Subject: New vibraphone for schools and touring groups

Hello,

We supply schools and small touring ensembles, and we need a three-octave vibraphone, F3 to F6, tuned to A = 442 Hz within 3 cents. We expect to sell about 300 a year. It is a mid-priced instrument: cost matters, but it must sound and look right on a stage. The accidentals' side faces the audience, so the row of tubes there should look unbroken.

The sound should pulse at a rate set by a knob, from about 1 to 4.5 pulses a second, and the drive must not be heard in quiet passages. Power comes from our standard 12 V adapter, which has a 5.5 x 2.1 mm plug. One foot pedal must free or silence all the notes together, with no more than 80 N and 35 mm of travel at the foot.

Players differ in height, so the playing surface must set anywhere from 860 to 920 mm above the floor. One person must be able to change it.

The instrument may take up to 1.6 m of stage width and must roll endwise through a 900 mm doorway, over sills and cable covers. It must stay put while it is played. Total mass should be under 55 kg. For the van it must come apart by hand, without tools, into pieces no longer than 1.4 m.

It will be used indoors and handled roughly. People will lean on it with 300 N, and will stamp on the pedal with 300 N wherever the foot lands.

Please propose a design.

Regards

---

**Fitting 37 notes into 1.6 m**

F3 to F6 is 22 naturals and 15 accidentals, from 175 to 1,403 Hz. With every natural 57 mm wide and 6 mm gaps, the keyboard alone is 1,380 mm, and the ends add nearly 290 mm, which breaks the 1.6 m limit. I step the widths instead: 57, 51, 45 and 39 mm. The keyboard is then 1,152 mm.

The bars are 6061-T6, 13 mm thick and 375 to 176 mm long. A plain bar of the longest size sounds at about 1.03 x 13 mm x 5,050 m/s / (375 mm)² = 480 Hz. Reaching 175 Hz that way takes a bar about 620 mm long. An arch milled underneath, down to 5.1 mm on F3, lowers the pitch and also places the overtones. Each note has its own arch and is finished by strobe.

A cord passes through each bar near its two nodes, so it takes little energy from the bar. Rubber-covered steel posts keep the bars apart.

**Tubes short enough to stand under the bars**

A tube open at both ends needs half a wavelength, 345 m/s / 175.4 Hz / 2 = 983 mm, which is more than the height available. A tube closed at the bottom needs a quarter, so the longest is 475 mm. Stoppers are sealed in with epoxy. Four tube diameters, 60 to 42 mm, follow the bar widths. Five dummy tubes fill the gaps in the audience's row.

Each row is riveted between two aluminium strips and lifts out as one bank, resting on rubber.

**Making the sound pulse quietly**

A flat disc turns in each working tube's mouth and closes it twice a turn, so 1 to 4.5 pulses a second means 30 to 135 rpm. One 160 rpm gear motor drives both 6 mm shafts through equal pulleys and two round belts. A motor for each row would add a second source of noise and more wiring. The motor hangs in rubber grommets, and a belt slips if a finger stops a disc.

A shaft held only at its ends would sag 4.6 mm under its own weight (5wL⁴/384EI over 1,182 mm). The tube walls leave it 2 mm. A third bearing, held between two tubes, cures this.

Motor and speed controller sit on the same end block, so no wire is undone for transport.

**One damper for both rows**

A 25 mm felt strip lies under the inner ends of both rows. Its beam is a 30 x 50 x 3 mm aluminium box. The central spring bows it by less than 0.2 mm, while the felt is squeezed 1 mm, so all the notes are damped.

The spring rate is 8.2 N/mm: 140 N at rest and 224 N with the pedal down. The beam then drops about 10 mm at its middle, and the felt clears the bars by at least 7.9 mm. The inner rails carry the spring, so they are 90 mm deep and bend about 0.3 mm.

**Where a stamping foot goes**

The foot acts about 296 mm from the pedal's pivot and the pull rod 100 mm. If the stroke ended at the damper, 300 N would put 300 x 296/100 = 890 N into the rod and its clamp. A rubber-tipped screw under the tread lands on the floor instead, and the rod sees only the spring less the damper's weight, about 220 N on its slightly shorter lever.

A foot on the tread's end, 143 mm off centre, twists the pedal with 43 N·m. A cast bridge joins the two arms behind the hub, so the pivot bushes take this as a pair of forces 56 mm apart: 770 N each, or about 10 MPa over an 8 x 10 mm bush. The pedal is a sand casting in A356, which gives the bridge, arms and tread in one piece at 300 a year.

The rod pulls up 220 N while the foot pushes down about 60 N, so the hub lifts the lower stay with about 160 N. Alone, that 22 mm tube would bow about 5 mm. Two diagonal braces run from beside the hub to the end frames, and also stop sway along the keyboard.

A stamp on the tread's end loads the braces unevenly. With the stop on the floor, 250 mm from the pivot, the floor pushes up (300 x 296 - 220 x 100)/250 = 267 N, so the hub lifts with 220 + 267 - 300 = 187 N. The 43 N·m adds 283 N up at one brace's lug and down at the other's, as they are 152 mm apart. One brace is pushed with (283 + 187/2)/0.59 = 640 N and the other pulled with (283 - 187/2)/0.59 = 320 N. A plain M6 wing screw, tightened by hand to 1 N·m, presses with about 830 N and holds about 2 x 0.15 x 830 = 250 N by friction, so both braces could slip.

The wing screws on the braces therefore have 4 mm dog points. One enters a hole in the brace, the other a hole in its sleeve, and their shoulders still clamp the tubes. At 640 N the point presses on the brace's wall with 640/(4 x 1.5) = 107 MPa. The screw bends to about 350 MPa where it leaves its boss, so it is grade 8.8.

**Changing height alone, and packing by hand**

Rails screwed to the end blocks would need tools, and would jam when one end is raised. Here each maple rail has a cross pin at each end that drops into an open slot. The rails lift out, and rock 3.9° while one end stands 80 mm higher than the other. The player raises one end, tightens two wing screws and resets two collars, then does the other.

Uprights of 20 mm tube slide in the legs, with a tick every 10 mm and collars, set with a hex key, that keep the setting. The pull rod slides 79 mm to match.

For packing, only wing screws, thumb screws and hooks have to be undone, and the belts slip off. The two inner rails stay joined by the spring's seat.

**Rolling through the door**

The low end's foot is 806 mm long over its caps and the high end's 386 mm. The castors have 100 mm wheels for sills, and the two on the player's side have brakes. Their bushes are welded to both walls of the feet.

**Making 300 a year**

- Bars are sawn, drilled, milled and anodised. The arch ends need radii a cutter can reach.
- Discs (11,100 a year) and posts (28,800) are stamped, so each keeps to one thickness. Rubber is moulded over the post heads.
- Rails and end blocks are routed maple, with round pocket corners.
- Hangers and the controller case are laser-cut and folded, with bend radii of one thickness.
- The stand is steel tube, S235 except for the braces' S355 sleeves, sawn, jig-welded and powder-coated, with 0.6 to 0.8 mm of play in sliding fits for the coat.
- Motor, belts, castors, cord, plastic bushes and screws are bought.

**Order of assembly**

The end frames are welded and coated, then joined by the lower stay and braces, and the hub is bolted on. The braces' screws go in before the stay's, while the play in its sockets lets their points find the holes. The end blocks, with motor and controller wired, go onto their legs. Rails drop in, followed by spring seat, damper, rod and pedal. The finished banks are lowered in and the belts stretched on. The strung bars go on last, and each cord's ends are hooked up by springs.

**Check against the brief**

- Notes: met, 37 from F3 to F6. Tuning within 3 cents: to be tested by strobe on every bar.
- Unbroken audience row: met, 15 working and 5 dummy tubes.
- Pulse rate: to be tested. The controller should give 25 to 150 rpm, but without feedback the slow end depends on friction. Its board is still blank in the model, so the circuit must be designed first.
- Quiet drive: to be tested.
- 12 V adapter: plug and voltage met, with a 5.5 x 2.1 mm socket and a 12 V motor. The motor takes 5 W / 12 V = 0.42 A, and more at starting, so the adapter's current rating must be asked of the buyer.
- Pedal travel: met, 28 mm at the tread's middle and 32 mm at its far edge, at both ends of the height range. Force: to be tested, estimated at 32 to 60 N at the tread's middle and up to 70 N at its near edge.
- Playing height: range met, 850 to 930 mm. One person setting it, one end at a time: to be tested.
- Stage width: met, 1,440 mm with castors swung outward.
- Doorway: met, 806 mm while the castors trail in line. With both of the low end's castors turned outward it is 910 mm, so it must be rolled straight.
- Sills and brakes: to be tested. The pedal's floor stop hangs 23 mm above the floor and catches on anything higher, so the pedal needs a catch that holds it higher for rolling, with the pull rod's wing screws loosened. The catch isn't in the model yet.
- Mass: estimated at 48 kg, to be weighed.
- Packing: met, by hand, longest piece 1,397 mm, the lower stay with its braces folded out along it.
- Rough handling: to be tested on the packed pieces.
- Leaning with 300 N: to be tested. An outer rail sees about 6 MPa at a mortise. Over one upright, 300 N exceeds the 250 N that its wing screw holds, so the collars must be reset at each new height; screws that turn by hand would spare the hex key.
- Stamping with 300 N: to be tested on the whole path from tread to braces.
- Cost: not costed.

Some weak spots stay open. The controller doesn't remember where the discs stop, and the belts keep no phase, so each row is set open by its thumb wheel when the motor is off; the buyer has yet to say if that will do. At full height the uprights stand 164 mm clear of the leg heads and alone resist sway there. Its size, with the play in the heads, must be worked out and tested before release; longer heads would reduce it. The arches suit only 6061-T6; another alloy needs new ones.

design.py (build123d, millimetres) builds the pieces and their assembly, and ends with product, the parts list, where each made piece names the folder of its shop programs. Its other words: bodies: what moves as one, the first standing still; joins: how the copies of a body hold; joints: a tree, each at 0 in the pose drawn; after: joints that move first; holds_by: the pair that keeps a setting, or hand, or load; stops: copies that meet at the end of a range; loops: pins that close a linkage; couples: gears, screws, belts and cables; rolls: how it runs on the floor; springs: their two ends; cables: drawn only; order: each copy with the way it comes from, and how far; show: about six seconds of the product at work; comes_out: pulls right out; along: threaded on before the wire is fixed; carries: the load of its use; yearly: how many are made in a year; spec: the ratings, loads, sizes and flows of such a product. Part 1 of 3:

FILE: design.py
"""Three-octave vibraphone, F3 to F6. Low notes at +x, the player at +y."""
from math import acos, atan, atan2, cos, degrees, hypot, radians, sin, tan

from build123d import *


UP, DOWN = (Align.CENTER, Align.CENTER, Align.MIN), (Align.CENTER, Align.CENTER, Align.MAX)
REAR, FRONT = 1, -1  # the row of naturals, the row of accidentals
LOW, HIGH = 1, -1  # the two ends
ROWS, ENDS = (REAR, FRONT), (LOW, HIGH)

# Keyboard
BAR_TOP, BAR_T, BAR_GAP, BAR_EDGE, ROW_GAP = 850, 13, 6, 1, 3
LOW_EDGE, LOW_LENGTH, TAPER = 581, 375, 0.18
WIDTHS = [57] * 5 + [51] * 3 + [45] * 7 + [39] * 7
INNER, MIDDLE, OUTER = 0.21, 0.5, 0.79  # the two nodes and the tube, as shares of a bar's length
PITCH_A4, SOUND = 442, 345_000  # Hz; mm/s at 23 C
# Each note's arch in 6061-T6: the thickness over it, the length of its floor, the radius of its ends. These put the second mode
# two octaves up as far as D6, and the third at ten times the note as far as Eb4; each bar is then tuned by the strobe
ARCHES = [(5.09, 48.5, 430), (5.19, 48.5, 390), (5.32, 49.5, 340), (5.42, 51, 290), (5.53, 53.5, 240), (5.67, 56.5, 190),
          (5.78, 59, 150), (5.74, 56, 150), (5.85, 59, 110), (5.99, 65.5, 60), (6.12, 73, 20), (6.23, 70, 20),
          (6.17, 68, 20), (6.28, 65, 20), (6.4, 61.5, 20), (6.5, 58.5, 20), (6.59, 55.5, 20), (6.71, 52, 20),
          (6.78, 48.5, 20), (6.74, 47, 20), (6.81, 44, 20), (6.89, 40, 20), (6.94, 37, 20), (7, 33, 20),
          (6.95, 33, 20), (6.98, 29.5, 20), (7.01, 25.5, 20), (7.01, 21.5, 20), (6.95, 16.5, 20), (6.88, 15, 12),
          (6.64, 9, 12), (6.82, 12.5, 12), (6.52, 6.5, 12), (6.27, 3, 12), (6.42, 3, 12), (6.57, 3, 12), (6.43, 3, 12)]
CORD_D, CORD_HOLE, CORD_Z, CORD_TURN = 4, 4.5, BAR_TOP - BAR_T / 2, 4.5
CORD_SPRING_D, CORD_SPRING_WIRE, CORD_SPRING_L = 9, 1.2, 65
POST_W, POST_T, POST_SLOT, LAST_POST, SLEEVE_WALL = 12, 2.5, 6, 13, 0.9  # steel inside moulded rubber
TANG_W, TANG_L, MORTISE_L, MORTISE_DEPTH = 8, 11, 7.4, 12  # a mortise holds each post square to the bars

# Frame. The rails drop into hangers on their cross pins: they lift out for transport, and rock while one end is raised
FRAME_TOP, SPAN = 815, 620  # SPAN: from the middle to an end block's inner face
BLOCK_T, BLOCK_H, BLOCK_R, BLOCK_EDGE, BLOCK_HALF = 30, 92, 6, 2, {LOW: 352, HIGH: 182}
RAIL_T, RAIL_END, RAIL_H = 20, 610, {OUTER: 75, INNER: 90}  # the inner rails are deep against the pedal's pull
SEAM_W, SEAM_DEPTH = 1.5, 0.8
NOTCH_L, NOTCH_Z, NOTCH_R = 35, 785, 8  # room for the fan drive under the inner rails
PIN_D, PIN_L, PIN_X, PIN_Z, PIN_SLOT = 6, 28, 592, 795, 6.3
HANGER_T, HANGER_L, HANGER_TOP, HANGER_H, HANGER_PLAY = 2, 40, 812, {OUTER: 68, INNER: 26}, 0.5
HANGER_SCREW_Z, HANGER_TAB = (801, 779), 14

# Resonator banks
TUBE_TOP, TUBE_WALL, TUBE_OVER, CAP_H, CAP_R, CAP_PLAY = 820, 1, 3, 8, 2, 0.2
TUBE_EXTRA = {"C6": 3, "Db6": 3, "D6": 4, "Eb6": 4, "E6": 5, "F6": 5}  # the shortest tubes are longer, as the shaft's holes sharpen them
STRIP_T, STRIP_H, STRIP_Z, STRIP_FROM, STRIP_TO, JOGGLE, RIVET_PITCH = 2, 30, 797, -594, 628, 14, 14
CUSHION_W, CUSHION_H, CUSHION_L, CUSHION_X, GROOVE_DEPTH = 6, 12, 8, {LOW: 626, HIGH: -588.5}, 14  # the banks sit in rubber
SHAFT_D, SHAFT_Z, SHAFT_FLAT, SHAFT_TO, SHAFT_HOLE, FAN_T, FAN_PLAY = 6, 808, 2, 612, 10, 1, 3
BEARING_X, BEARING_T, BEARING_H, BEARING_BORE = {LOW: 598, HIGH: -579}, 10, 36, 6.1
MID_AFTER, MID_D, MID_T, MID_SPIGOT, COLLAR_L = 9, 14, 3, 2, 8  # a third bearing sits in the walls of two tubes

# Fan drive at the high end
MOTOR_Z, MOTOR_PCD, MOTOR_L, MOTOR_BOSS, PLATE_X, PLATE_T = 705, 31, 56, 3, -590, 3
GROMMET_D, GROMMET_HOLE, GROMMET_BORE, GROMMET_LIP, GROMMET_FLANGE = 9, 6, 4, 2, 0.5  # the motor hangs in three rubber grommets
SPACER_D, SPACER_WALL, SPACER_L = 10, 2.5, SPAN + PLATE_X
PLATE_SCREWS = [(side * y, z) for side in ROWS for y, z in ((56, 738), (110, 772))]
BELT_D, BELT_X, PULLEY_PITCH, PULLEY_RIM, PULLEY_W, PULLEY_HUB = 2, {REAR: -597.5, FRONT: -603}, 18, 22, 5.5, 14
VEE_ANGLE, VEE_ROOT = 40, 1
FAN_HUB_L, MOTOR_HUB_L, CAN_R, TIE_Z, LEAD_D = 8, 6, 16.5, 45, 1.2

# Speed controller, with the motor on the high end block, fed by a bought 12 V adapter: no memory for the fans' resting angle
CASE_Y, CASE_Z, CASE_L, CASE_W, CASE_H, CASE_T, CASE_FLANGE, CASE_SCREW, CASE_HOLE = 60, 768, 110, 56, 40, 1, 17, 65, 3.8
JACK_X, SWITCH_X, POT_X, POT_LUG, LEAD_HOLE = -35, -5, 30, 7.8, (-20, 22)
BOARD_L, BOARD_W, BOARD_T, BOARD_LIFT, BOARD_SCREW, PAD_PITCH = 80, 36, 1.6, 5, 35, 4.2
PADS = {"J1": (-26, -14, 2), "SW1": (-8, -14, 2), "RV1": (16, -14, 3), "J2": (-22, 14, 2)}  # first pad and count

# Damper, with no upper stop of its own: the spring presses the felt on the bars and follows it as it beds in
FELT_W, FELT_T, FELT_PRESS, FELT_FROM, FELT_TO = 36, 25, 1, -577, 587
BEAM_W, BEAM_H, BEAM_WALL, BEAM_HALF, ARM_T, ARM_BOSS, ARM_LAND = 30, 50, 3, 609, 5, 21, 5
PIVOT_D, PIVOT_L, PIVOT_THREAD, PIVOT_BUSH, INSERT_D, INSERT_L, FELT_WASHER = 6, 12, 9, 14, 8, 12, 5
BEAM_TOP = BAR_TOP - BAR_T - FELT_T + FELT_PRESS
PIVOT_Y, PIVOT_Z, DAMPER_SWING = -109, 797, 5.5
SEAT_X, SEAT_Z, SEAT_T, SEAT_W, SEAT_HALF, SEAT_FLANGE, SEAT_SCREW = 43, 690, 4, 60, 37, 76, 20
SPRING_D, SPRING_WIRE, SPRING_L, SPRING_FREE, NUT_T = 26, 3, 50, 67, 6
STUD_L, BUFFER_D, BUFFER_L, BUFFER_STUD, OVERTRAVEL, EYE_DROP, EYE_W = 60, 18, 8, 10, 2, 14, 18

# Pedal and pull rod
PEDAL_X, PEDAL_Z, PEDAL_DRAFT, ROD_Y = -22, 102, 2, 100
ARM_IN, ARM_OUT, ARM_L, EAR_R, TREAD_T, TREAD_HALF, TREAD_NEAR, TREAD_FAR, TREAD_BOW = 22, 34, 240, 17, 12, 143, 255, 338, 21
BRIDGE_Y, BRIDGE_W = 60, 22  # a bridge ties the arms behind the hub, so that a foot on the tread's end can't cock them on the pivot
FOOT_STOP_Y, FOOT_STOP_L, TIP_D, TIP_L = 250, 70, 16, 14  # a rubber-tipped screw ends the stroke on the floor
PEDAL_BUSH_L, BUSH_WALL = 10, 1
HUB_D, HUB_L, HUB_PLATE, HUB_SCREW, HUB_BOLT = 42, 60, (76, 36, 6), 9, 28
ROD_D, ROD_L, ROD_TUBE_D, ROD_TUBE_L, ROD_EYE = 6, 430, 10, 345, 14
CLEVIS, CLEVIS_SLOT, CLEVIS_L, ROD_ENGAGED = 12, 6, 24, 9  # DIN 71752 G6x12
ROD_THREAD, ROD_COLLAR_D, ROD_BORE, ROD_COLLAR_L, ROD_SCREWS = 20, 17, 6.3, 36, ((8, 0), (28, 180))

# Stand
LEG_X, LEG_Y, CASTOR_Y = SPAN + BLOCK_T / 2, {LOW: 245, HIGH: 100}, {LOW: 370, HIGH: 160}
FOOT_W, FOOT_H, FOOT_WALL, FOOT_R, FOOT_Z, FOOT_OVER, CAP_L, BUSH_D, BUSH_OUT, BUSH_THREAD = 30, 50, 2, 3, 163, 19, 14, 18, 3, 28
WHEEL_D, WHEEL_W, TRAIL = 100, 28, 35
LEG_D, LEG_WALL, HEAD_Z, HEAD_L, FITTING_D, CROSS_Z, PLAY = 25, 2, 585, 50, 31, 612, 0.8
UPRIGHT_D, UPRIGHT_L, MEMORY_D, MEMORY_L, LIFT = 20, 225, 29, 45, 80
STOP_SCREW, SLOT_W = 10, 6  # a screw in each leg head ends the lift, in a slot of the upright
TICK_PITCH, TICK_W, TICK_DEPTH = 10, 1, 0.5  # a height scale, read at the memory collar's top
SHOE_W, SHOE_T, SHOE_OVER, SHOE_SCREW = 25, 4, 40, 27
STAY_D, STAY_WALL, STAY_HALF, SOCKET_L, SOCKET_SCREW, SADDLE, SADDLE_WALL, SADDLE_L = 22, 1.5, SPAN - 2, 30, 18, 28, 2.5, 92
LUG_X, LUG_RISE, LUG_W, LUG_T, LUG_Y = 76, 28, 26, 3, 11.1
BRACE_D, BRACE_L, BRACE_TIP, BRACE_SLEEVE_L, BRACE_SLEEVE_WALL, BRACE_COLLAR_L = 19, {LOW: 650, HIGH: 615}, 10, 96, 1.2, 22
TEE_BACK, TEE_SEAT, TEE_MOUTH, TEE_SCREW, BRACE_SCREW, HEAD_SCREW, WING_L = 17, 22, 62, 45, 13, 36, 16
BOSS_D, BOSS_L = 12, 7  # a welded boss carries the thread of each wing screw
LOCK_L, DOG_D, DOG_L, DOG_HOLE = 17, 4, 3, 4.6  # the braces' wing screws have dog points, which enter the tubes they clamp

BLOCK_BOTTOM, FOOT_TOP, FOOT_BOTTOM = FRAME_TOP - BLOCK_H, FOOT_Z + FOOT_H / 2, FOOT_Z - FOOT_H / 2
SADDLE_Z = FOOT_Z + (SADDLE - STAY_D) / 2 - SADDLE_WALL  # the stay lies on the saddle's floor
HUB_TOP, BEAM_BOTTOM = SADDLE_Z - SADDLE / 2 - HUB_PLATE[2], BEAM_TOP - BEAM_H
EYE_Z, SPRING_Z, BUSH_L = BEAM_BOTTOM - EYE_DROP, BEAM_BOTTOM - SPRING_L, FOOT_H + BUSH_OUT
NATURAL_X = [LOW_EDGE - sum(WIDTHS[:k]) - k * BAR_GAP - w / 2 for k, w in enumerate(WIDTHS)]


# Layout

def bar_length(x):
    return LOW_LENGTH - TAPER * (NATURAL_X[0] - x)


def row_y(side, share, x):
    return side * (ROW_GAP + share * bar_length(x))


def skew(side, share):
    return side * degrees(atan(share * TAPER))


def on_row(side, share, x, z):
    """A place on a line of nodes or tubes, its x axis along that line."""
    return Location((x, row_y(side, share, x), z), (0, 0, skew(side, share)))


def run(share, x):
    """The distance along such a line."""
    return x * hypot(1, share * TAPER)


def keyboard():
    """Name: row, x, width, semitones above F3. Dummy tubes fill the front row's gaps."""
    keys, dummies = {}, iter("ABCDE")
    for k, (x, width) in enumerate(zip(NATURAL_X, WIDTHS)):
        step, octave = 12 * (k // 7) + (0, 2, 4, 6, 7, 9, 11)[k % 7], 3 + (k + 3) // 7
        keys[f"{'FGABCDE'[k % 7]}{octave}"] = (REAR, x, width, step)
        gap = x - (width + BAR_GAP) / 2
        if k % 7 not in (3, 6) and k + 1 < len(WIDTHS):
            keys[f"{'GABCDEF'[k % 7]}b{octave}"] = (FRONT, gap, WIDTHS[k + 1], step + 1)
        elif k + 2 < len(WIDTHS):
            keys[next(dummies)] = (FRONT, gap, WIDTHS[k + 1], step + 0.5)
    return keys


KEYS = keyboard()
NOTES = [key for key in KEYS if len(key) > 1]
BANK = {side: [key for key in KEYS if KEYS[key][0] == side] for side in ROWS}
TUBE_SIZES = sorted({width + TUBE_OVER for width in WIDTHS}, reverse=True)


def tube_d(key):
    return KEYS[key][2] + TUBE_OVER


def hertz(key):
    return PITCH_A4 * 2 ** ((KEYS[key][3] - 16) / 12)


def tube_length(key):
    """A quarter wave, less the mouth's end correction, plus the stopper's floor and what the shaft's holes take."""
    return round(SOUND / hertz(key) / 4 - 0.6 * (tube_d(key) / 2 - TUBE_WALL) + TUBE_WALL) + TUBE_EXTRA.get(key, 0)


def post_xs(side):
    """A post each side of every bar, and one more at each end that turns the cord."""
    xs = sorted({x + way * (width + BAR_GAP) / 2 for row, x, width, _ in map(KEYS.get, NOTES) if row == side for way in ENDS})
    return [xs[0] - LAST_POST, *xs, xs[-1] + LAST_POST]


def facing(at, way, across=None):
    """A place whose z axis points the given way."""
    return Location(Plane(origin=at, x_dir=across, z_dir=way))


def hole(at, along, d, depth, **more):
    return {"at": list(at), "along": list(along), "d": d, "depth": depth, **more}


def tapped(at, along, size, depth):
    pitch = {3: 0.5, 4: 0.7, 5: 0.8, 6: 1, 8: 1.25}[size]
    return hole(at, along, round(size - pitch, 2), depth + 1.5 * pitch, tap=size, tap_depth=depth)


def drill(holes):
    """Cuts a list of holes in the piece that is being built."""
    cutters = []
    for h in holes:
        mouth = Plane(origin=h["at"], z_dir=h["along"])
        cutters.append(Solid.make_cylinder(h.get("ream", h["d"]) / 2, h["depth"], mouth))
        if "tap" in h:
            cutters.append(Solid.make_cylinder(h["tap"] / 2, h["tap_depth"], mouth))
        if "countersink" in h:
            cutters.append(Solid.make_cone(h["countersink"] / 2, 0, h["countersink"] / 2, mouth))
    if cutters:
        add(cutters, mode=Mode.SUBTRACT)


def pipe(d, wall, length, holes=()):
    with BuildPart() as part:
        with BuildSketch():
            Circle(d / 2)
            Circle(d / 2 - wall, mode=Mode.SUBTRACT)
        extrude(amount=length)
        drill(holes)
    return part.part


def turned(outline, holes=()):
    """A half section of (radius, z) points, revolved about z."""
    with BuildPart() as part:
        with BuildSketch(Plane.XZ):
            Polygon(*outline, align=None)
        revolve(axis=Axis.Z)
        drill(holes)
    return part.part


def ring(d, bore, length, holes=(), edge=0.5):
    return turned([(bore / 2, 0), (d / 2 - edge, 0), (d / 2, edge), (d / 2, length - edge), (d / 2 - edge, length), (bore / 2, length)], holes)


def bent(line, thickness):
    """The section of a sheet along its middle line; the inside radius is one thickness."""
    with BuildSketch() as section:
        with BuildLine():
            FilletPolyline(*line, radius=1.5 * thickness)
        trace(line_width=thickness)
    return section.sketch


def flat(outline, thickness, holes=()):
    with BuildPart() as part:
        extrude(outline, amount=thickness, dir=(0, 0, 1))
        drill(holes)
    return part.part


# Bars and their suspension

def bar_sizes(note):
    """Length and width, then the arch."""
    _, x, width, step = KEYS[note]
    return round(bar_length(x)), width, *ARCHES[step]


def bar_place(note):
    side, x = KEYS[note][:2]
    return Pos(x, side * (ROW_GAP + bar_sizes(note)[0] / 2), BAR_TOP)


def bar_holes(note):
    """The cord holes follow the rails; each is drilled and countersunk from both sides."""
    side, x, width, _ = KEYS[note]
    y = bar_place(note).position.Y
    return [hole((way * (width / 2 + 1), row_y(side, share, x + way * (width / 2 + 1)) - y, -BAR_T / 2),
                 Vector(-way, -way * side * share * TAPER, 0).normalized(), CORD_HOLE, width / 2 + 3, countersink=8)
            for share in (INNER, OUTER) for way in ENDS]


def make_bar(note):
    length, width, waist, floor, radius = bar_sizes(note)
    with BuildPart() as bar:
        with BuildSketch(Plane.XZ), Locations((0, -BAR_T / 2)):
            RectangleRounded(width, BAR_T, BAR_EDGE)
        extrude(amount=length / 2, both=True)
        with BuildSketch(Plane.YZ):
            with Locations((0, -waist - 1.5 * radius)):
                RectangleRounded(floor + 2 * radius, 3 * radius, radius)
            with Locations((length / 2, 0), (-length / 2, 0)):
                RegularPolygon(BAR_EDGE, 4)  # chamfers the top of each end
        extrude(amount=width, both=True, mode=Mode.SUBTRACT)
        drill(bar_holes(note))
    return bar.part


def post_head(hooked, cover=0):
    """A cradle is open upward. A hook holds the cord down against the damper; it is open away from the other row, so a strung row slides in."""
    cord, half = CORD_Z - FRAME_TOP, POST_W / 2 + cover
    top = cord + (5.2 if hooked else 3) + cover
    with BuildSketch() as head:
        Rectangle(2 * half, top, align=(Align.CENTER, Align.MIN))
        with Locations((0, cord)):
            SlotCenterPoint((POST_W, 0) if hooked else (0, POST_W), (0, 0), POST_SLOT - 2 * cover, mode=Mode.SUBTRACT)
        fillet(head.vertices().filter_by(lambda v: v.Y > top - 0.1 or (v.Y > 1 and abs(v.X) > half - 0.1)), 1 + cover)
    return head.sketch


def post_outline(hooked):
    with BuildSketch() as post:
        add(post_head(hooked))
        Polygon((TANG_W / 2, 0), (-TANG_W / 2, 0), (-TANG_W / 2, 3 - TANG_L), (-3, -TANG_L), (3, -TANG_L), (TANG_W / 2, 3 - TANG_L), align=None)
    return post.sketch


def make_post(hooked):
    return flat(post_outline(hooked), POST_T)


def make_post_sleeve(hooked):
    """Rubber, moulded over the whole head, so that neither cord nor bar meets steel."""
    with BuildPart() as sleeve:
        extrude(Pos(0, 0, -SLEEVE_WALL) * post_head(hooked, SLEEVE_WALL), amount=POST_T + 2 * SLEEVE_WALL, dir=(0, 0, 1))
        add(make_post(hooked), mode=Mode.SUBTRACT)
    return sleeve.part


def cord_spring_places(side):
    """From the cord's ends toward the middle, where a row's two springs hook crosswise into each other."""
    x, reach = post_xs(side)[-1] + CORD_TURN, CORD_SPRING_L - CORD_SPRING_WIRE / 2
    return [facing((x, row_y(side, MIDDLE, x) + way * side * reach, CORD_Z), (0, -way * side, 0), across) for way, across in ((-1, (1, 0, 0)), (1, (0, 0, 1)))]


def make_cord(side):
    """Out along the inner nodes and back along the outer; each end is knotted round a spring's hook."""
    knots, hook = [Pos(0, 0, -CORD_Z) * place for place in cord_spring_places(side)], (CORD_SPRING_D - CORD_SPRING_WIRE) / 2
    low, high = knots[0].position.X, post_xs(side)[0] - CORD_TURN
    corners = [(x, row_y(side, share, x)) for x, share in ((low, INNER), (high, INNER), (high, OUTER), (low, OUTER))]
    with BuildPart() as cord:
        with BuildLine() as path:
            FilletPolyline(knots[0].position, *corners, knots[1].position, radius=3)
        with BuildSketch(Plane(knots[0])):
            Circle(CORD_D / 2)
        sweep(path=path.line)
        with Locations(*knots):
            Cylinder(CORD_SPRING_D / 2 - CORD_SPRING_WIRE, 6)
            with Locations((0, 0, hook)):
                Torus(hook, CORD_SPRING_WIRE / 2 + 0.02, rotation=(90, 0, 0), mode=Mode.SUBTRACT)
    return cord.part


def make_cord_spring():
    with BuildPart() as spring:
        add(pipe(CORD_SPRING_D, CORD_SPRING_WIRE, CORD_SPRING_L))
        with Locations([(0, way * (CORD_SPRING_D / 2 + 2), CORD_SPRING_L) for way in ROWS]):
            Box(CORD_SPRING_D, CORD_SPRING_D, CORD_SPRING_WIRE, align=DOWN, mode=Mode.SUBTRACT)
    return spring.part


# Frame

def hanger_line(side, share):
    """The middle line of a U whose back lies on the end block, at x = 0, and whose cheeks follow the rail."""
    turn, half = Rot(0, 0, skew(side, share)), (RAIL_T + HANGER_T) / 2 + HANGER_PLAY
    tips = [(turn * Pos(HANGER_L, way * half)).position for way in (-1, 1)]
    knees = [Vector(HANGER_T / 2, side * share * TAPER * HANGER_T / 2 + way * run(share, half)) for way in (-1, 1)]
    return [tips[0], *knees, tips[1]]


def hanger_z(share):
    return HANGER_TOP - HANGER_H[share] / 2


def hanger_holes(share):
    return [hole((HANGER_T, 0, z - hanger_z(share)), (-1, 0, 0), 4.5, HANGER_T) for z in HANGER_SCREW_Z]


def pin_slot(share):
    """The middle of the slot's round foot: along the cheek, and up."""
    return run(share, SPAN - PIN_X), PIN_Z + (PIN_SLOT - PIN_D) / 2 - hanger_z(share)


def make_hanger(side, share):
    with BuildPart() as hanger:
        extrude(bent(hanger_line(side, share), HANGER_T), amount=HANGER_H[share] / 2, both=True)
        if share == INNER:  # the cheeks are short, above the belts; a tab takes the lower screw
            with BuildSketch(Plane.YZ), Locations((0, HANGER_SCREW_Z[1] - hanger_z(share))):
                SlotCenterPoint((0, HANGER_TAB / 2), (0, 0), HANGER_TAB)
            extrude(amount=HANGER_T)
        with BuildSketch(Plane.XZ.rotated((0, 0, skew(side, share)))), Locations(pin_slot(share)):
            SlotCenterPoint((0, HANGER_L), (0, 0), PIN_SLOT)
        extrude(amount=RAIL_T, both=True, mode=Mode.SUBTRACT)
        drill(hanger_holes(share))
    return hanger.part


def hanger_place(side, share, end):
    return Location((end * SPAN, row_y(side, share, end * SPAN), hanger_z(share)), (0, 0, 90 + 90 * end))


def screws_in(place, holes):
    """The place of a screw's head on each hole of a placed piece."""
    return [place * facing(h["at"], -Vector(*h["along"])) for h in holes]


def pilots(place, screws, d, under, depth):
    """Holes in a placed piece for screws whose heads lie `under` above its face."""
    spots = [place.inverse() * screw * Pos(0, 0, -under) for screw in screws]
    return [hole(spot.position, -spot.z_axis.direction, d, depth) for spot in spots]


RAILS = [(side, share) for side in ROWS for share in (OUTER, INNER)]

HANGER_SCREWS = {end: [screw for side, share in RAILS for screw in screws_in(hanger_place(side, share, end), hanger_holes(share))] for end in ENDS}
PIVOTS = {end: facing((end * SPAN, PIVOT_Y, PIVOT_Z), (-end, 0, 0), (0, 1, 0)) for end in ENDS}
SEAT_HOLES = [(x, row_y(side, INNER, SEAT_X + x)) for side in ROWS for x in (-SEAT_SCREW, SEAT_SCREW)]
SEAT_SCREWS = [facing((SEAT_X + x, y, FRAME_TOP - RAIL_H[INNER] - SEAT_T), (0, 0, -1)) for x, y in SEAT_HOLES]
CASE = facing((-SPAN - BLOCK_T, CASE_Y, CASE_Z), (-1, 0, 0), (0, 1, 0))
CASE_SCREWS = [CASE * Pos(way * CASE_SCREW, 0, CASE_T) for way in ENDS]
BOARD_SCREWS = [CASE * Pos(way * BOARD_SCREW, 0, BOARD_LIFT + BOARD_T) for way in ENDS]

MOTOR_PLATE_SCREWS = [facing((PLATE_X + PLATE_T, y, z), (1, 0, 0)) for y, z in PLATE_SCREWS]
SHOE_HOLES = {end: [way * (LEG_Y[end] + off) for way in ROWS for off in (-SHOE_SCREW, SHOE_SCREW)] for end in ENDS}
SHOE_SCREWS = {end: [facing((end * LEG_X, y, BLOCK_BOTTOM - SHOE_T), (0, 0, -1)) for y in SHOE_HOLES[end]] for end in ENDS}


def rail_place(side, share):
    return on_row(side, share, 0, FRAME_TOP)


def rail_holes(side, share):
    holes = [hole((end * run(share, PIN_X), RAIL_T / 2, PIN_Z - FRAME_TOP), (0, -1, 0), PIN_D + 0.1, RAIL_T + 3) for end in ENDS]
    if share == INNER:
        holes += pilots(rail_place(side, share), SEAT_SCREWS[:2] if side == REAR else SEAT_SCREWS[2:], 3, SEAT_T, 24)
    return holes


def make_rail(side, share):
    half, t, lean = run(share, RAIL_END), RAIL_T / 2, RAIL_T / 2 * side * share * TAPER
    with BuildPart() as rail:
        with BuildSketch():
            Polygon((-half - lean, -t), (half - lean, -t), (half + lean, t), (-half + lean, t), align=None)
        extrude(amount=-RAIL_H[share])
        with BuildSketch(), Locations([(run(share, x), 0) for x in post_xs(side)]):
            SlotCenterToCenter(MORTISE_L, POST_T, rotation=90 - skew(side, share))
        extrude(amount=-MORTISE_DEPTH, mode=Mode.SUBTRACT)
        if share == INNER:
            with BuildSketch(Plane.XZ), Locations((-half, NOTCH_Z - FRAME_TOP - RAIL_H[share] / 2)):
                RectangleRounded(2 * NOTCH_L, RAIL_H[share], NOTCH_R)
            extrude(amount=t, both=True, mode=Mode.SUBTRACT)
        else:
            with Locations((0, side * t)):
                Box(SEAM_W, 2 * SEAM_DEPTH, RAIL_H[share], align=DOWN, mode=Mode.SUBTRACT)
        drill(rail_holes(side, share))
    return rail.part


def block_place(end):
    return Location((end * SPAN, 0, FRAME_TOP), (0, 0, 90 - 90 * end))


def bearing_width(end):
    return TUBE_SIZES[0 if end == LOW else -1]


STRIP_BOTTOM = STRIP_Z - STRIP_H / 2
CUSHIONS = {end: [on_row(side, MIDDLE, CUSHION_X[end], STRIP_BOTTOM) * Pos(0, way * (bearing_width(end) + STRIP_T) / 2) for side in ROWS for way in ROWS] for end in ENDS}


def block_holes(end):
    place = block_place(end)
    holes = pilots(place, [PIVOTS[end]], INSERT_D - 1.5, 0, INSERT_L + 2) + pilots(place, SHOE_SCREWS[end], 3.4, SHOE_T, 30)
    holes += pilots(place, HANGER_SCREWS[end], 3, HANGER_T, 24)
    if end == HIGH:
        holes += pilots(place, MOTOR_PLATE_SCREWS, 3.4, PLATE_T + SPACER_L, 20) + pilots(place, CASE_SCREWS, 2.5, CASE_T, 14)
        holes += pilots(place, BOARD_SCREWS, 2, BOARD_LIFT + BOARD_T, 14) + pilots(place, [CASE * Pos(*LEAD_HOLE)], 6, 0, BLOCK_T + 3)
    return holes


def make_end_block(end):
    """The inner face lies on x = 0. The low block has a groove for each bank strip to rest in."""
    with BuildPart() as block:
        with BuildSketch(Plane.XZ), Locations((BLOCK_T / 2, -BLOCK_H / 2)):
            RectangleRounded(BLOCK_T, BLOCK_H, BLOCK_EDGE)
        extrude(amount=BLOCK_HALF[end], both=True)
        with BuildSketch(Plane.YZ) as side:
            Rectangle(2 * BLOCK_HALF[end], BLOCK_H, align=(Align.CENTER, Align.MAX))
            fillet(side.vertices().group_by(Axis.Y)[-1], BLOCK_R)
        extrude(amount=BLOCK_T, mode=Mode.INTERSECT)
        if end == LOW:
            with BuildSketch(Plane.YZ), Locations([(place.position.Y, STRIP_BOTTOM - FRAME_TOP) for place in CUSHIONS[LOW]]):
                SlotCenterPoint((0, STRIP_H), (0, 0), CUSHION_W)
            extrude(amount=GROOVE_DEPTH, mode=Mode.SUBTRACT)
        drill(block_holes(end))
    return block.part


# Resonator banks

def bank(side, x, z):
    return on_row(side, MIDDLE, x, z)


def tube_holes(key):
    r = tube_d(key) / 2
    return [h for way in ENDS for h in (hole((way * r, 0, SHAFT_Z - TUBE_TOP), (-way, 0, 0), SHAFT_HOLE, 5),
                                        *[hole((0, way * r, STRIP_Z - TUBE_TOP + z * RIVET_PITCH / 2), (0, -way, 0), 3.1, 3) for z in ENDS])]


def make_tube(key):
    with BuildPart() as tube:
        Cylinder(tube_d(key) / 2, tube_length(key), align=DOWN)
        Cylinder(tube_d(key) / 2 - TUBE_WALL, tube_length(key), align=DOWN, mode=Mode.SUBTRACT)
        drill(tube_holes(key))
    return tube.part


def tube_place(key):
    return bank(*KEYS[key][:2], TUBE_TOP)


def cup(r, corner, z, height):
    with BuildPart() as solid:
        with Locations((0, 0, z)):
            Cylinder(r, height, align=UP)
        fillet(solid.edges().sort_by(Axis.Z)[0], corner)
    return solid.part


def stopper_r(d):
    return d / 2 - TUBE_WALL - CAP_PLAY


def make_stopper(d):
    """A drawn cup, slid in to tune the tube and sealed there with epoxy."""
    with BuildPart() as stopper:
        add(cup(stopper_r(d), CAP_R + TUBE_WALL, 0, CAP_H))
        add(cup(stopper_r(d) - TUBE_WALL, CAP_R, TUBE_WALL, CAP_H), mode=Mode.SUBTRACT)
    return stopper.part


def strip_line(side):
    """The strip joggles outward wherever the tubes grow."""
    tubes = [(run(MIDDLE, KEYS[key][1]), (tube_d(key) + STRIP_T) / 2) for key in reversed(BANK[side])]
    steps = [p for (s0, y0), (s1, y1) in zip(tubes, tubes[1:]) if y0 != y1 for p in ((s0 + JOGGLE, y0), (s1 - JOGGLE, y1))]
    return [Vector(*p) for p in [(run(MIDDLE, STRIP_FROM), tubes[0][1]), *steps, (run(MIDDLE, STRIP_TO), tubes[-1][1])]]


def strip_holes(side):
    spots = [(KEYS[key][1], tube_d(key), way * RIVET_PITCH / 2, 3.1) for key in BANK[side] for way in ENDS]
    spots += [(BEARING_X[end], bearing_width(end), 0, 3.8) for end in ENDS]
    return [hole((run(MIDDLE, x), width / 2 + STRIP_T, z), (0, -1, 0), d, STRIP_T) for x, width, z, d in spots]


def make_strip(side):
    with BuildPart() as strip:
        extrude(bent(strip_line(side), STRIP_T), amount=STRIP_H / 2, both=True)
        drill(strip_holes(side))
    return strip.part


def strip_places(side):
    return [bank(side, 0, STRIP_Z) * Rot(turn, 0, 0) for turn in (0, 180)]


def make_cushion():
    """A length of rubber edge channel on a strip's lower edge, snug in its groove."""
    with BuildPart() as cushion:
        with BuildSketch(Plane.YZ):
            Circle(CUSHION_W / 2)
            Rectangle(CUSHION_W, CUSHION_H, align=(Align.CENTER, Align.MIN))
            Rectangle(STRIP_T, CUSHION_H, align=(Align.CENTER, Align.MIN), mode=Mode.SUBTRACT)
        extrude(amount=CUSHION_L / 2, both=True)
    return cushion.part


def bearing_holes(end):
    return [hole((-BEARING_T / 2, 0, SHAFT_Z - STRIP_Z), (1, 0, 0), 5.8, BEARING_T + 2, ream=BEARING_BORE),
            *[hole((0, way * bearing_width(end) / 2, 0), (0, -way, 0), 2.7, 13) for way in ROWS]]


def make_bearing(end):
    with BuildPart() as bearing:
        Box(BEARING_T, bearing_width(end), BEARING_H)
        drill(bearing_holes(end))
    return bearing.part


MID_SEAT, MID_BORE, MID_L = SHAFT_HOLE + 0.09, BEARING_BORE + 0.1, MID_T + 2 * MID_SPIGOT


def make_mid_bearing():
    """Its flange stands between two tubes, and a spigot is tight in each."""
    half = [(MID_BORE / 2, 0), (MID_SEAT / 2, 0), (MID_SEAT / 2, MID_SPIGOT), (MID_D / 2, MID_SPIGOT)]
    return turned(half + [(r, MID_L - z) for r, z in reversed(half)])


def fan_d(d):
    return d - 2 * (TUBE_WALL + FAN_PLAY)


def fan_outline(d):
    with BuildSketch() as fan:
        Circle(fan_d(d) / 2)
        Circle(1.6, mode=Mode.SUBTRACT)
    return fan.sketch


def make_fan(d):
    return flat(fan_outline(d), FAN_T)


def shaft_sizes(side):
    """Both ends, and the middle and length of each flat: the pulley's, then the fans'."""
    start = run(MIDDLE, BELT_X[side]) - PULLEY_W / 2
    seats = [(run(MIDDLE, KEYS[key][1]), fan_d(tube_d(key)) + FAN_PLAY) for key in BANK[side] if key in NOTES]
    return start, run(MIDDLE, SHAFT_TO), [(start + pulley_screw(1, FAN_HUB_L), FAN_HUB_L), *seats]


def shaft_holes(side):
    return [tapped((s, 0, SHAFT_FLAT), (0, 0, -1), 3, SHAFT_D + 0.5) for s, _ in shaft_sizes(side)[2][1:]]


def make_fan_shaft(side):
    start, stop, flats = shaft_sizes(side)
    with BuildPart() as shaft:
        with BuildSketch(Plane.YZ.offset(start)):
            Circle(SHAFT_D / 2)
        extrude(amount=stop - start)
        with BuildSketch(Plane.XY.offset(SHAFT_FLAT)):
            for s, length in flats:
                with Locations((s, 0)):
                    Rectangle(length, SHAFT_D)
        extrude(amount=SHAFT_D, mode=Mode.SUBTRACT)
        drill(shaft_holes(side))
    return shaft.part


# Fan drive

VEE_APEX = PULLEY_PITCH / 2 - BELT_D / 2 / sin(radians(VEE_ANGLE / 2))
VEE_FLOOR, VEE_MOUTH = VEE_APEX + VEE_ROOT / 2 / tan(radians(VEE_ANGLE / 2)), 2 * (PULLEY_RIM / 2 - VEE_APEX) * tan(radians(VEE_ANGLE / 2))


def pulley_screw(grooves, hub):
    return grooves * PULLEY_W + hub / 2


def pulley_holes(grooves, hub, hub_d):
    return [tapped((hub_d / 2, 0, pulley_screw(grooves, hub)), (-1, 0, 0), 3, hub_d / 2 - 1.5)]


def make_pulley(grooves, hub, hub_d):
    """The V grooves let the belts run askew. A fan pulley's hub is a knurled thumb wheel: with its screw to the side, the fans stand open."""
    rim, r, bore = grooves * PULLEY_W, PULLEY_RIM / 2, SHAFT_D / 2 + 0.01
    outline = [(bore, 0), (r, 0)]
    for z in [(k + 0.5) * PULLEY_W for k in range(grooves)]:
        outline += [(r, z - VEE_MOUTH / 2), (VEE_FLOOR, z - VEE_ROOT / 2), (VEE_FLOOR, z + VEE_ROOT / 2), (r, z + VEE_MOUTH / 2)]
    if hub_d < PULLEY_RIM:
        outline += [(r, rim), (hub_d / 2, rim)]
    return turned(outline + [(hub_d / 2, rim + hub), (bore, rim + hub)], pulley_holes(grooves, hub, hub_d))


def belt_reach(side):
    return Vector(0, row_y(side, MIDDLE, BELT_X[side]), SHAFT_Z - MOTOR_Z)


def make_belt():
    with BuildSketch() as loop:
        SlotCenterToCenter(belt_reach(REAR).length, PULLEY_PITCH)
    with BuildPart() as belt:
        with BuildSketch(Plane(origin=loop.wire() @ 0, z_dir=loop.wire() % 0)):
            Circle(BELT_D / 2)
        sweep(path=loop.wire())
    return belt.part


MOTOR_HOLES = [(MOTOR_PCD / 2 * cos(radians(a)), MOTOR_PCD / 2 * sin(radians(a))) for a in (90, 210, 330)]


def motor_plate_outline():
    """Carries the motor, and the banks' high ends in the slots of its two ears."""
    half = [(24, -20), (80, 20), (119, 53), (119, 84), (56, 84), (56, 68), (40, 40)]
    with BuildSketch() as plate:
        Polygon(*half, *[(-u, v) for u, v in reversed(half)], align=None)
        fillet(plate.vertices(), 3)
        with Locations([(place.position.Y, STRIP_BOTTOM - MOTOR_Z) for place in CUSHIONS[HIGH]]):
            SlotCenterPoint((0, STRIP_H), (0, 0), CUSHION_W, mode=Mode.SUBTRACT)
        Circle(PULLEY_HUB / 2 + 1, mode=Mode.SUBTRACT)
        with Locations(MOTOR_HOLES):
            Circle(GROMMET_HOLE / 2, mode=Mode.SUBTRACT)
        with Locations([(y, z - MOTOR_Z) for y, z in PLATE_SCREWS]):
            Circle(2.75, mode=Mode.SUBTRACT)
    return plate.sketch


def make_motor_plate():
    return flat(motor_plate_outline(), PLATE_T)


GROMMET_L = PLATE_T + 2 * GROMMET_LIP


def make_grommet():
    half = [(GROMMET_BORE / 2, 0), (GROMMET_D / 2, 0), (GROMMET_D / 2, GROMMET_LIP), (GROMMET_HOLE / 2, GROMMET_LIP)]
    return turned(half + [(r, GROMMET_L - z) for r, z in reversed(half)])


def make_spacer():
    return pipe(SPACER_D, SPACER_WALL, SPACER_L)


def make_motor():
    """37 mm gear motor: face on z = 0, M3 holes on a 31 circle, two solder tags behind."""
    with BuildPart() as motor:
        Cylinder(18.5, 24, align=UP)
        Cylinder(CAN_R, MOTOR_L, align=UP)
        Cylinder(6, MOTOR_BOSS, align=DOWN)
        with Locations([(way * 10, 0, MOTOR_L) for way in ROWS]):
            Box(0.5, 3, 5, align=UP)
        drill([hole((0, 0, -MOTOR_BOSS), (0, 0, 1), SHAFT_D + 0.04, 15), *[hole((u, v, 0), (0, 0, 1), 3, 7) for u, v in MOTOR_HOLES]])
    return motor.part


def make_cable_tie():
    """Holds the leads on the motor's can, ahead of its tags."""
    with BuildSketch() as tie:
        Circle(CAN_R)
        with Locations((CAN_R + LEAD_D / 2, 0)):
            Circle(LEAD_D)
    return flat(offset(tie.sketch, 1) - tie.sketch, 3.6)


def make_motor_shaft():
    with BuildPart() as shaft:
        with Locations((0, 0, 12)):
            Cylinder(SHAFT_D / 2, 34, align=DOWN)
        with Locations((SHAFT_D - 0.5, 0, -MOTOR_BOSS - 1)):
            Box(SHAFT_D, SHAFT_D, 24, align=DOWN, mode=Mode.SUBTRACT)
    return shaft.part


# Controller

def case_lines():
    """Middle lines: lengthwise a hat with two feet, crosswise a U."""
    x, y, top, foot = (CASE_L - CASE_T) / 2, (CASE_W - CASE_T) / 2, CASE_H - CASE_T / 2, CASE_L / 2 + CASE_FLANGE
    hat = [(-foot, CASE_T / 2), (-x, CASE_T / 2), (-x, top), (x, top), (x, CASE_T / 2), (foot, CASE_T / 2)]
    return [Vector(*p) for p in hat], [Vector(*p) for p in ((-y, 0), (-y, top), (y, top), (y, 0))]


def case_cutouts():
    with BuildSketch() as cutouts:
        with Locations((JACK_X, 0)):
            Circle(4.1)
        with Locations((SWITCH_X, 0)):
            Rectangle(19.2, 12.9)
        with Locations((POT_X, 0)):
            Circle(3.6)
        with Locations((POT_X + POT_LUG, 0)):
            Circle(1.5)
    return cutouts.sketch


def make_case():
    hat, u = case_lines()
    with BuildPart() as case:
        extrude(Plane.XZ * bent(hat, CASE_T), amount=CASE_W / 2 - 2 * CASE_T, both=True)
        extrude(Plane.YZ * bent(u, CASE_T), amount=CASE_L / 2 - 2 * CASE_T, both=True)
        extrude(case_cutouts(), amount=CASE_H, dir=(0, 0, 1), mode=Mode.SUBTRACT)
        drill([hole((way * CASE_SCREW, 0, 0), (0, 0, 1), CASE_HOLE, CASE_T) for way in ENDS])
    return case.part


def make_board():
    with BuildPart() as board:
        Box(BOARD_L, BOARD_W, BOARD_T, align=UP)
        drill([hole((way * BOARD_SCREW, 0, 0), (0, 0, 1), 3.2, BOARD_T) for way in ENDS])
    return board.part


def make_potentiometer():
    """16 mm panel type with an M7 bush and a locating lug; the panel's back lies on z = 0."""
    with BuildPart() as pot:
        Cylinder(8.5, 9, align=DOWN)
        Cylinder(3.5, 6.5, align=UP)
        with Locations((POT_LUG, 0)):
            Box(1, 2.5, 2, align=UP)
        with Locations([(k * 5, -11, -2) for k in (-1, 0, 1)]):
            Box(2, 10, 0.5)
        drill([hole((0, 0, 6.5), (0, 0, -1), 6.04, 10)])
    return pot.part


def make_knob():
    with BuildPart() as knob:
        Cone(11, 9.5, 16, align=UP)
        fillet(knob.edges().sort_by(Axis.Z)[-1], 1.5)
        drill([hole((0, 0, 0), (0, 0, 1), 6, 10)])
    return knob.part


def make_switch():
    with BuildPart() as switch:
        Box(21, 15, 2, align=UP)
        Box(19, 12.7, 11, align=DOWN)
        Box(7.8, 4.8, 17, align=DOWN)
        with BuildSketch(Plane.XZ):
            Polygon((-8.3, 2), (8.3, 2), (8.3, 5), (-8.3, 3), align=None)
        extrude(amount=5, both=True)
    return switch.part


def make_jack():
    """Takes the mains adapter's 5.5 x 2.1 barrel plug."""
    return turned([(0, -13), (3.25, -13), (3.25, -8), (4, -8), (4, 0), (5, 0), (5, 2), (2.85, 2), (2.85, -7), (1, -7), (1, 1), (0, 1)])


# Damper

BEAM_HOLES = [tapped((SEAT_X, 0, -BEAM_H), (0, 0, 1), 6, BEAM_WALL + 3)]


def make_beam():
    with BuildPart() as beam:
        with BuildSketch(Plane.YZ), Locations((0, -BEAM_H / 2)):
            Rectangle(BEAM_W, BEAM_H)
            Rectangle(BEAM_W - 2 * BEAM_WALL, BEAM_H - 2 * BEAM_WALL, mode=Mode.SUBTRACT)
        extrude(amount=BEAM_HALF, both=True)
        drill(BEAM_HOLES)
    return beam.part


def felt_outline():
    with BuildSketch() as felt:
        RectangleRounded(FELT_TO - FELT_FROM, FELT_W, 3, align=(Align.MIN, Align.CENTER))
    return felt.sketch


def make_felt():
    return flat(felt_outline(), FELT_T)


def bush_seat(at, along, d, depth):
    return hole(at, along, d - 0.3, depth, ream=d)


ARM_HOLES = [bush_seat((0, 0, 0), (0, 0, 1), PIVOT_BUSH, ARM_T + 6)]


def damper_arm_outline():
    """From the pivot, over the inner rail, to a pad that caps the beam's end: the damper lifts straight out."""
    near, far, low = -PIVOT_Y - BEAM_W / 2 - ARM_LAND, -PIVOT_Y + BEAM_W / 2 + ARM_LAND, BEAM_BOTTOM - PIVOT_Z - ARM_LAND
    with BuildSketch() as arm:
        Polygon((-8, 0), (8, 0), (8, 22), (near, 28), (near, low), (far, low), (far, 39), (-8, 34), align=None)
        fillet(arm.vertices().filter_by(lambda v: abs(v.Y) > 1), 4)
        Circle(ARM_BOSS / 2)
    return arm.sketch


def make_damper_arm():
    return flat(damper_arm_outline(), ARM_T, ARM_HOLES)


def make_pivot_bush():
    half = [(PIVOT_D / 2 + 0.03, -0.5), (4.5, -0.5), (4.5, 0), (PIVOT_BUSH / 2 + 0.02, 0)]
    return turned(half + [(r, ARM_T - z) for r, z in reversed(half)])


def make_damper_pivot():
    """A knurled thumb screw; its shoulder seats on z = 0."""
    return turned([(0, -PIVOT_THREAD), (2.5, -PIVOT_THREAD), (2.5, 0), (PIVOT_D / 2, 0), (PIVOT_D / 2, PIVOT_L), (6, PIVOT_L), (6, PIVOT_L + 6), (0, PIVOT_L + 6)])


def seat_line():
    y, low, top = SEAT_HALF - SEAT_T / 2, -SEAT_T / 2, FRAME_TOP - RAIL_H[INNER] - SEAT_Z - SEAT_T / 2
    return [Vector(*p) for p in ((-SEAT_FLANGE, top), (-y, top), (-y, low), (y, low), (y, top), (SEAT_FLANGE, top))]


SEAT_FOOT_HOLES = [hole((x, y, seat_line()[0].Y + SEAT_T / 2), (0, 0, -1), 4.5, SEAT_T) for x, y in SEAT_HOLES]
SEAT_BORES = [tapped((0, 0, 0), (0, 0, -1), 6, SEAT_T + 2)]


def make_spring_seat():
    """Hangs under the inner rails; the spring's stud is screwed into its floor, at z = 0."""
    with BuildPart() as seat:
        extrude(Plane.YZ * bent(seat_line(), SEAT_T), amount=SEAT_W / 2, both=True)
        drill(SEAT_BORES + SEAT_FOOT_HOLES)
    return seat.part


def make_damper_spring():
    return pipe(SPRING_D, SPRING_WIRE, SPRING_L)


SPIGOT_D, SPIGOT_L, NUT_D = SPRING_D - 2 * SPRING_WIRE - 0.5, 5, 28


def make_spring_nut():
    """Knurled; sets the preload, and its spigot centres the spring."""
    return turned([(3, 0), (NUT_D / 2, 0), (NUT_D / 2, NUT_T), (SPIGOT_D / 2, NUT_T), (SPIGOT_D / 2, NUT_T + SPIGOT_L), (3, NUT_T + SPIGOT_L)])

def damper_eye_outline():
    """Welded under the beam, for the pull rod's clevis."""
    with BuildSketch() as eye:
        Circle(EYE_W / 2)
        Rectangle(EYE_W, EYE_DROP, align=(Align.CENTER, Align.MIN))
    return eye.sketch

EYE_HOLES = [bush_seat((0, 0, 0), (0, 0, 1), ROD_D + 2 * BUSH_WALL, ARM_T + 4)]


def make_damper_eye():
    return flat(damper_eye_outline(), ARM_T, EYE_HOLES)


def make_damper_stop():
    """A rubber buffer under the beam. It centres the spring, and meets the stud only if the pedal is set too high to reach the floor."""
    return turned([(0, BUFFER_STUD), (3, BUFFER_STUD), (3, 0), (BUFFER_D / 2, 0), (BUFFER_D / 2, -BUFFER_L), (0, -BUFFER_L)])


def pedal_down(z):
    """Where the place at height z under the beam's middle goes at full stroke."""
    return Vector(0, -PIVOT_Y, z - PIVOT_Z).rotate(Axis.X, -DAMPER_SWING) + Vector(0, PIVOT_Y, PIVOT_Z)


STUD_TOP = round(pedal_down(BEAM_BOTTOM - BUFFER_L).Z - 1 - OVERTRAVEL)


# Pedal and pull rod

PEDAL_PINS = ((0, 8), (ROD_Y, 6))  # place and diameter of the pivot and of the rod's pin
PEDAL_HOLES = [*[bush_seat((-ARM_OUT - 1, y, 0), (1, 0, 0), d + 2 * BUSH_WALL, 2 * ARM_OUT + 6) for y, d in PEDAL_PINS],
               tapped((0, FOOT_STOP_Y, -TREAD_T / 2), (0, 0, 1), 8, TREAD_T + 3)]


def pedal_swing():
    """How far the pedal turns, in radians, for the damper's full stroke."""
    rod, eye = hypot(ROD_Y, EYE_Z - PEDAL_Z), pedal_down(EYE_Z) - Vector(0, 0, PEDAL_Z)
    return acos((ROD_Y ** 2 + eye.length ** 2 - rod ** 2) / (2 * ROD_Y * eye.length)) - atan2(eye.Z, eye.Y)


def foot_stop_z():
    """The middle of the stop's round tip, from the pedal's pivot, so that it lands at the end of that turn."""
    return (TIP_D / 2 - PEDAL_Z + FOOT_STOP_Y * sin(pedal_swing())) / cos(pedal_swing())


def make_foot_stop():
    with BuildPart() as stop:
        Sphere(TIP_D / 2, arc_size2=0, align=DOWN)
        Cylinder(TIP_D / 2, TIP_L - TIP_D / 2, align=UP)
        Cylinder(4, TIP_L - TIP_D / 2 + FOOT_STOP_L, align=UP)
    return stop.part


def pedal_casting():
    """Parted through the pivot, drafted both ways."""
    with BuildSketch() as plan:
        with BuildLine():
            near = ThreePointArc((-TREAD_HALF, TREAD_NEAR + TREAD_BOW), (0, TREAD_NEAR), (TREAD_HALF, TREAD_NEAR + TREAD_BOW))
            far = ThreePointArc((-TREAD_HALF, TREAD_FAR - TREAD_BOW), (0, TREAD_FAR), (TREAD_HALF, TREAD_FAR - TREAD_BOW))
            Line(near @ 0, far @ 0)
            Line(near @ 1, far @ 1)
        make_face()
        with Locations((0, -EAR_R - 1)):
            Rectangle(2 * ARM_OUT, TREAD_FAR - EAR_R, align=(Align.CENTER, Align.MIN))
        fillet(plan.vertices().filter_by(lambda v: abs(v.X) < TREAD_HALF / 2 and v.Y > 0), 45)
        fillet(plan.vertices().filter_by(lambda v: abs(v.X) > TREAD_HALF - 1), 6)
        for start, stop in ((-ARM_L, BRIDGE_Y - BRIDGE_W / 2), (BRIDGE_Y + BRIDGE_W / 2, ARM_L)):
            with Locations((0, (start + stop) / 2)):
                RectangleRounded(2 * ARM_IN, stop - start, 12, mode=Mode.SUBTRACT)
    with BuildPart() as pedal:
        extrude(plan.sketch, amount=EAR_R + 1, dir=(0, 0, 1))
        draft(pedal.faces().filter_by(Axis.Z, reverse=True), Plane.XY, PEDAL_DRAFT)
        mirror(about=Plane.XY)
        with BuildSketch(Plane.YZ):
            half = [(0, EAR_R - 3), (ARM_L, TREAD_T / 2), (TREAD_FAR + 1, TREAD_T / 2)]
            Polygon(*[(y, -z) for y, z in half], *reversed(half), align=None)
            Circle(EAR_R)
        extrude(amount=TREAD_HALF + 1, both=True, mode=Mode.INTERSECT)
    return pedal.part


def make_pedal():
    with BuildPart() as pedal:
        add(pedal_casting())
        drill(PEDAL_HOLES)
    return pedal.part


HUB_GROOVE = 24
HUB_HOLES = [hole((-HUB_D / 2, 0, PEDAL_Z - HUB_TOP + HUB_L), (1, 0, 0), 7.8, HUB_D + 4, ream=8.03),
             tapped((0, -HUB_D / 2, PEDAL_Z - HUB_TOP + HUB_L), (0, 1, 0), 6, HUB_D / 2 - 1),
             *[tapped((0, way * HUB_SCREW, HUB_L), (0, 0, -1), 5, 13) for way in ENDS]]
HUB_PLATE_HOLES = [hole((0, way * HUB_SCREW, HUB_PLATE[2]), (0, 0, -1), 5.5, HUB_PLATE[2] + 2, countersink=11.2) for way in ENDS]


def make_hub():
    r = HUB_D / 2
    return turned([(0, 0), (r - 2, 0), (r, 2), (r, HUB_GROOVE), (r - 1, HUB_GROOVE), (r - 1, HUB_GROOVE + 2), (r, HUB_GROOVE + 2), (r, HUB_L), (0, HUB_L)], HUB_HOLES)


def hub_plate_outline():
    with BuildSketch() as plate:
        RectangleRounded(*HUB_PLATE[:2], 10)
        with Locations([(way * HUB_BOLT, 0) for way in ENDS]):
            Circle(3.3, mode=Mode.SUBTRACT)
    return plate.sketch


def make_hub_plate():
    return flat(hub_plate_outline(), HUB_PLATE[2], HUB_PLATE_HOLES)


ROD_EYE_L = 2 * ARM_IN - 3
ROD_EYE_HOLES = [hole((-ROD_EYE_L / 2, 0, 0), (1, 0, 0), 5.8, ROD_EYE_L + 3, ream=6.03), tapped((0, ROD_EYE / 2, 0), (0, -1, 0), 4, ROD_EYE / 2 - 0.5)]
ROD_COLLAR_HOLES = [tapped((ROD_COLLAR_D / 2 * cos(radians(turn)), 0, z), (-cos(radians(turn)), 0, 0), 6, ROD_COLLAR_D / 2) for z, turn in ROD_SCREWS]


def make_rod_eye():
    with BuildPart() as eye:
        Box(ROD_EYE_L, ROD_EYE, ROD_EYE)
        drill(ROD_EYE_HOLES)
    return eye.part


def make_rod_tube():
    return pipe(ROD_TUBE_D, STAY_WALL, ROD_TUBE_L)


def make_rod_collar():
    return ring(ROD_COLLAR_D, ROD_BORE, ROD_COLLAR_L, ROD_COLLAR_HOLES)


def make_pull_rod():
    """Its top is threaded M6 for the clevis."""
    with BuildPart() as rod:
        Cylinder(ROD_D / 2, ROD_L, align=DOWN)
    return rod.part


def make_clevis():
    with BuildPart() as clevis:
        with Locations((0, 0, -15)):
            Box(CLEVIS, CLEVIS, 22, align=UP)
        Cylinder(5, CLEVIS_L, align=DOWN)
        Box(CLEVIS_SLOT, CLEVIS, 2 * CLEVIS, mode=Mode.SUBTRACT)
        Cylinder(3, CLEVIS_L, align=DOWN, mode=Mode.SUBTRACT)
        Cylinder(3.02, CLEVIS, rotation=(0, 90, 0), mode=Mode.SUBTRACT)
    return clevis.part


CLIP_Z, CLIP_T, CLIP_D = CLEVIS + 0.2, 0.7, 4  # DIN 6799 4


def make_clevis_pin():
    """Plain in the eye's bush; the head's underside lies on z = 0."""
    r, groove = ROD_D / 2, CLIP_Z + CLIP_T + 0.05
    return turned([(0, -2), (4.5, -2), (4.5, 0), (r, 0), (r, CLIP_Z), (CLIP_D / 2, CLIP_Z), (CLIP_D / 2, groove), (r, groove), (r, groove + 1.5), (0, groove + 1.5)])


def make_clip():
    with BuildSketch() as clip:
        Circle(4.5)
        Circle(CLIP_D / 2, mode=Mode.SUBTRACT)
        Rectangle(5, 3.3, align=(Align.MIN, Align.CENTER), mode=Mode.SUBTRACT)
    return flat(clip.sketch, CLIP_T)


# Stand

def foot_holes(end):
    return [hole((0, way * CASTOR_Y[end], -FOOT_H / 2), (0, 0, 1), BUSH_D + 0.2, FOOT_H + 7) for way in ROWS]


def make_foot(end):
    with BuildPart() as foot:
        with BuildSketch(Plane.XZ):
            RectangleRounded(FOOT_W, FOOT_H, FOOT_R)
            RectangleRounded(FOOT_W - 2 * FOOT_WALL, FOOT_H - 2 * FOOT_WALL, FOOT_R - FOOT_WALL, mode=Mode.SUBTRACT)
        extrude(amount=CASTOR_Y[end] + FOOT_OVER, both=True)
        drill(foot_holes(end))
    return foot.part


def make_foot_cap():
    with BuildPart() as cap:
        with BuildSketch(Plane.XZ):
            RectangleRounded(FOOT_W, FOOT_H, FOOT_R)
        extrude(amount=-CAP_L)
        with BuildSketch(Plane.YZ) as side:
            Rectangle(CAP_L, FOOT_H, align=(Align.MIN, Align.CENTER))
            fillet(side.vertices().group_by(Axis.X)[-1], 11)
        extrude(amount=FOOT_W, both=True, mode=Mode.INTERSECT)
        with BuildSketch(Plane.XZ):
            RectangleRounded(FOOT_W - 2 * FOOT_WALL, FOOT_H - 2 * FOOT_WALL, FOOT_R - FOOT_WALL)
            offset(amount=0.04)
        extrude(amount=8)
    return cap.part


def make_castor_bush():
    """Passes through the foot and is welded to both of its walls; tapped M12 for the castor's stem."""
    return ring(BUSH_D, 0, BUSH_L, [hole((0, 0, BUSH_L), (0, 0, -1), 10.2, BUSH_THREAD + 5, tap=12, tap_depth=BUSH_THREAD)])


def make_leg():
    return pipe(LEG_D, LEG_WALL, HEAD_Z - FOOT_TOP)


def clamp_hole(d, z):
    return [hole((d / 2, 0, z), (-1, 0, 0), 6.6, 8)]
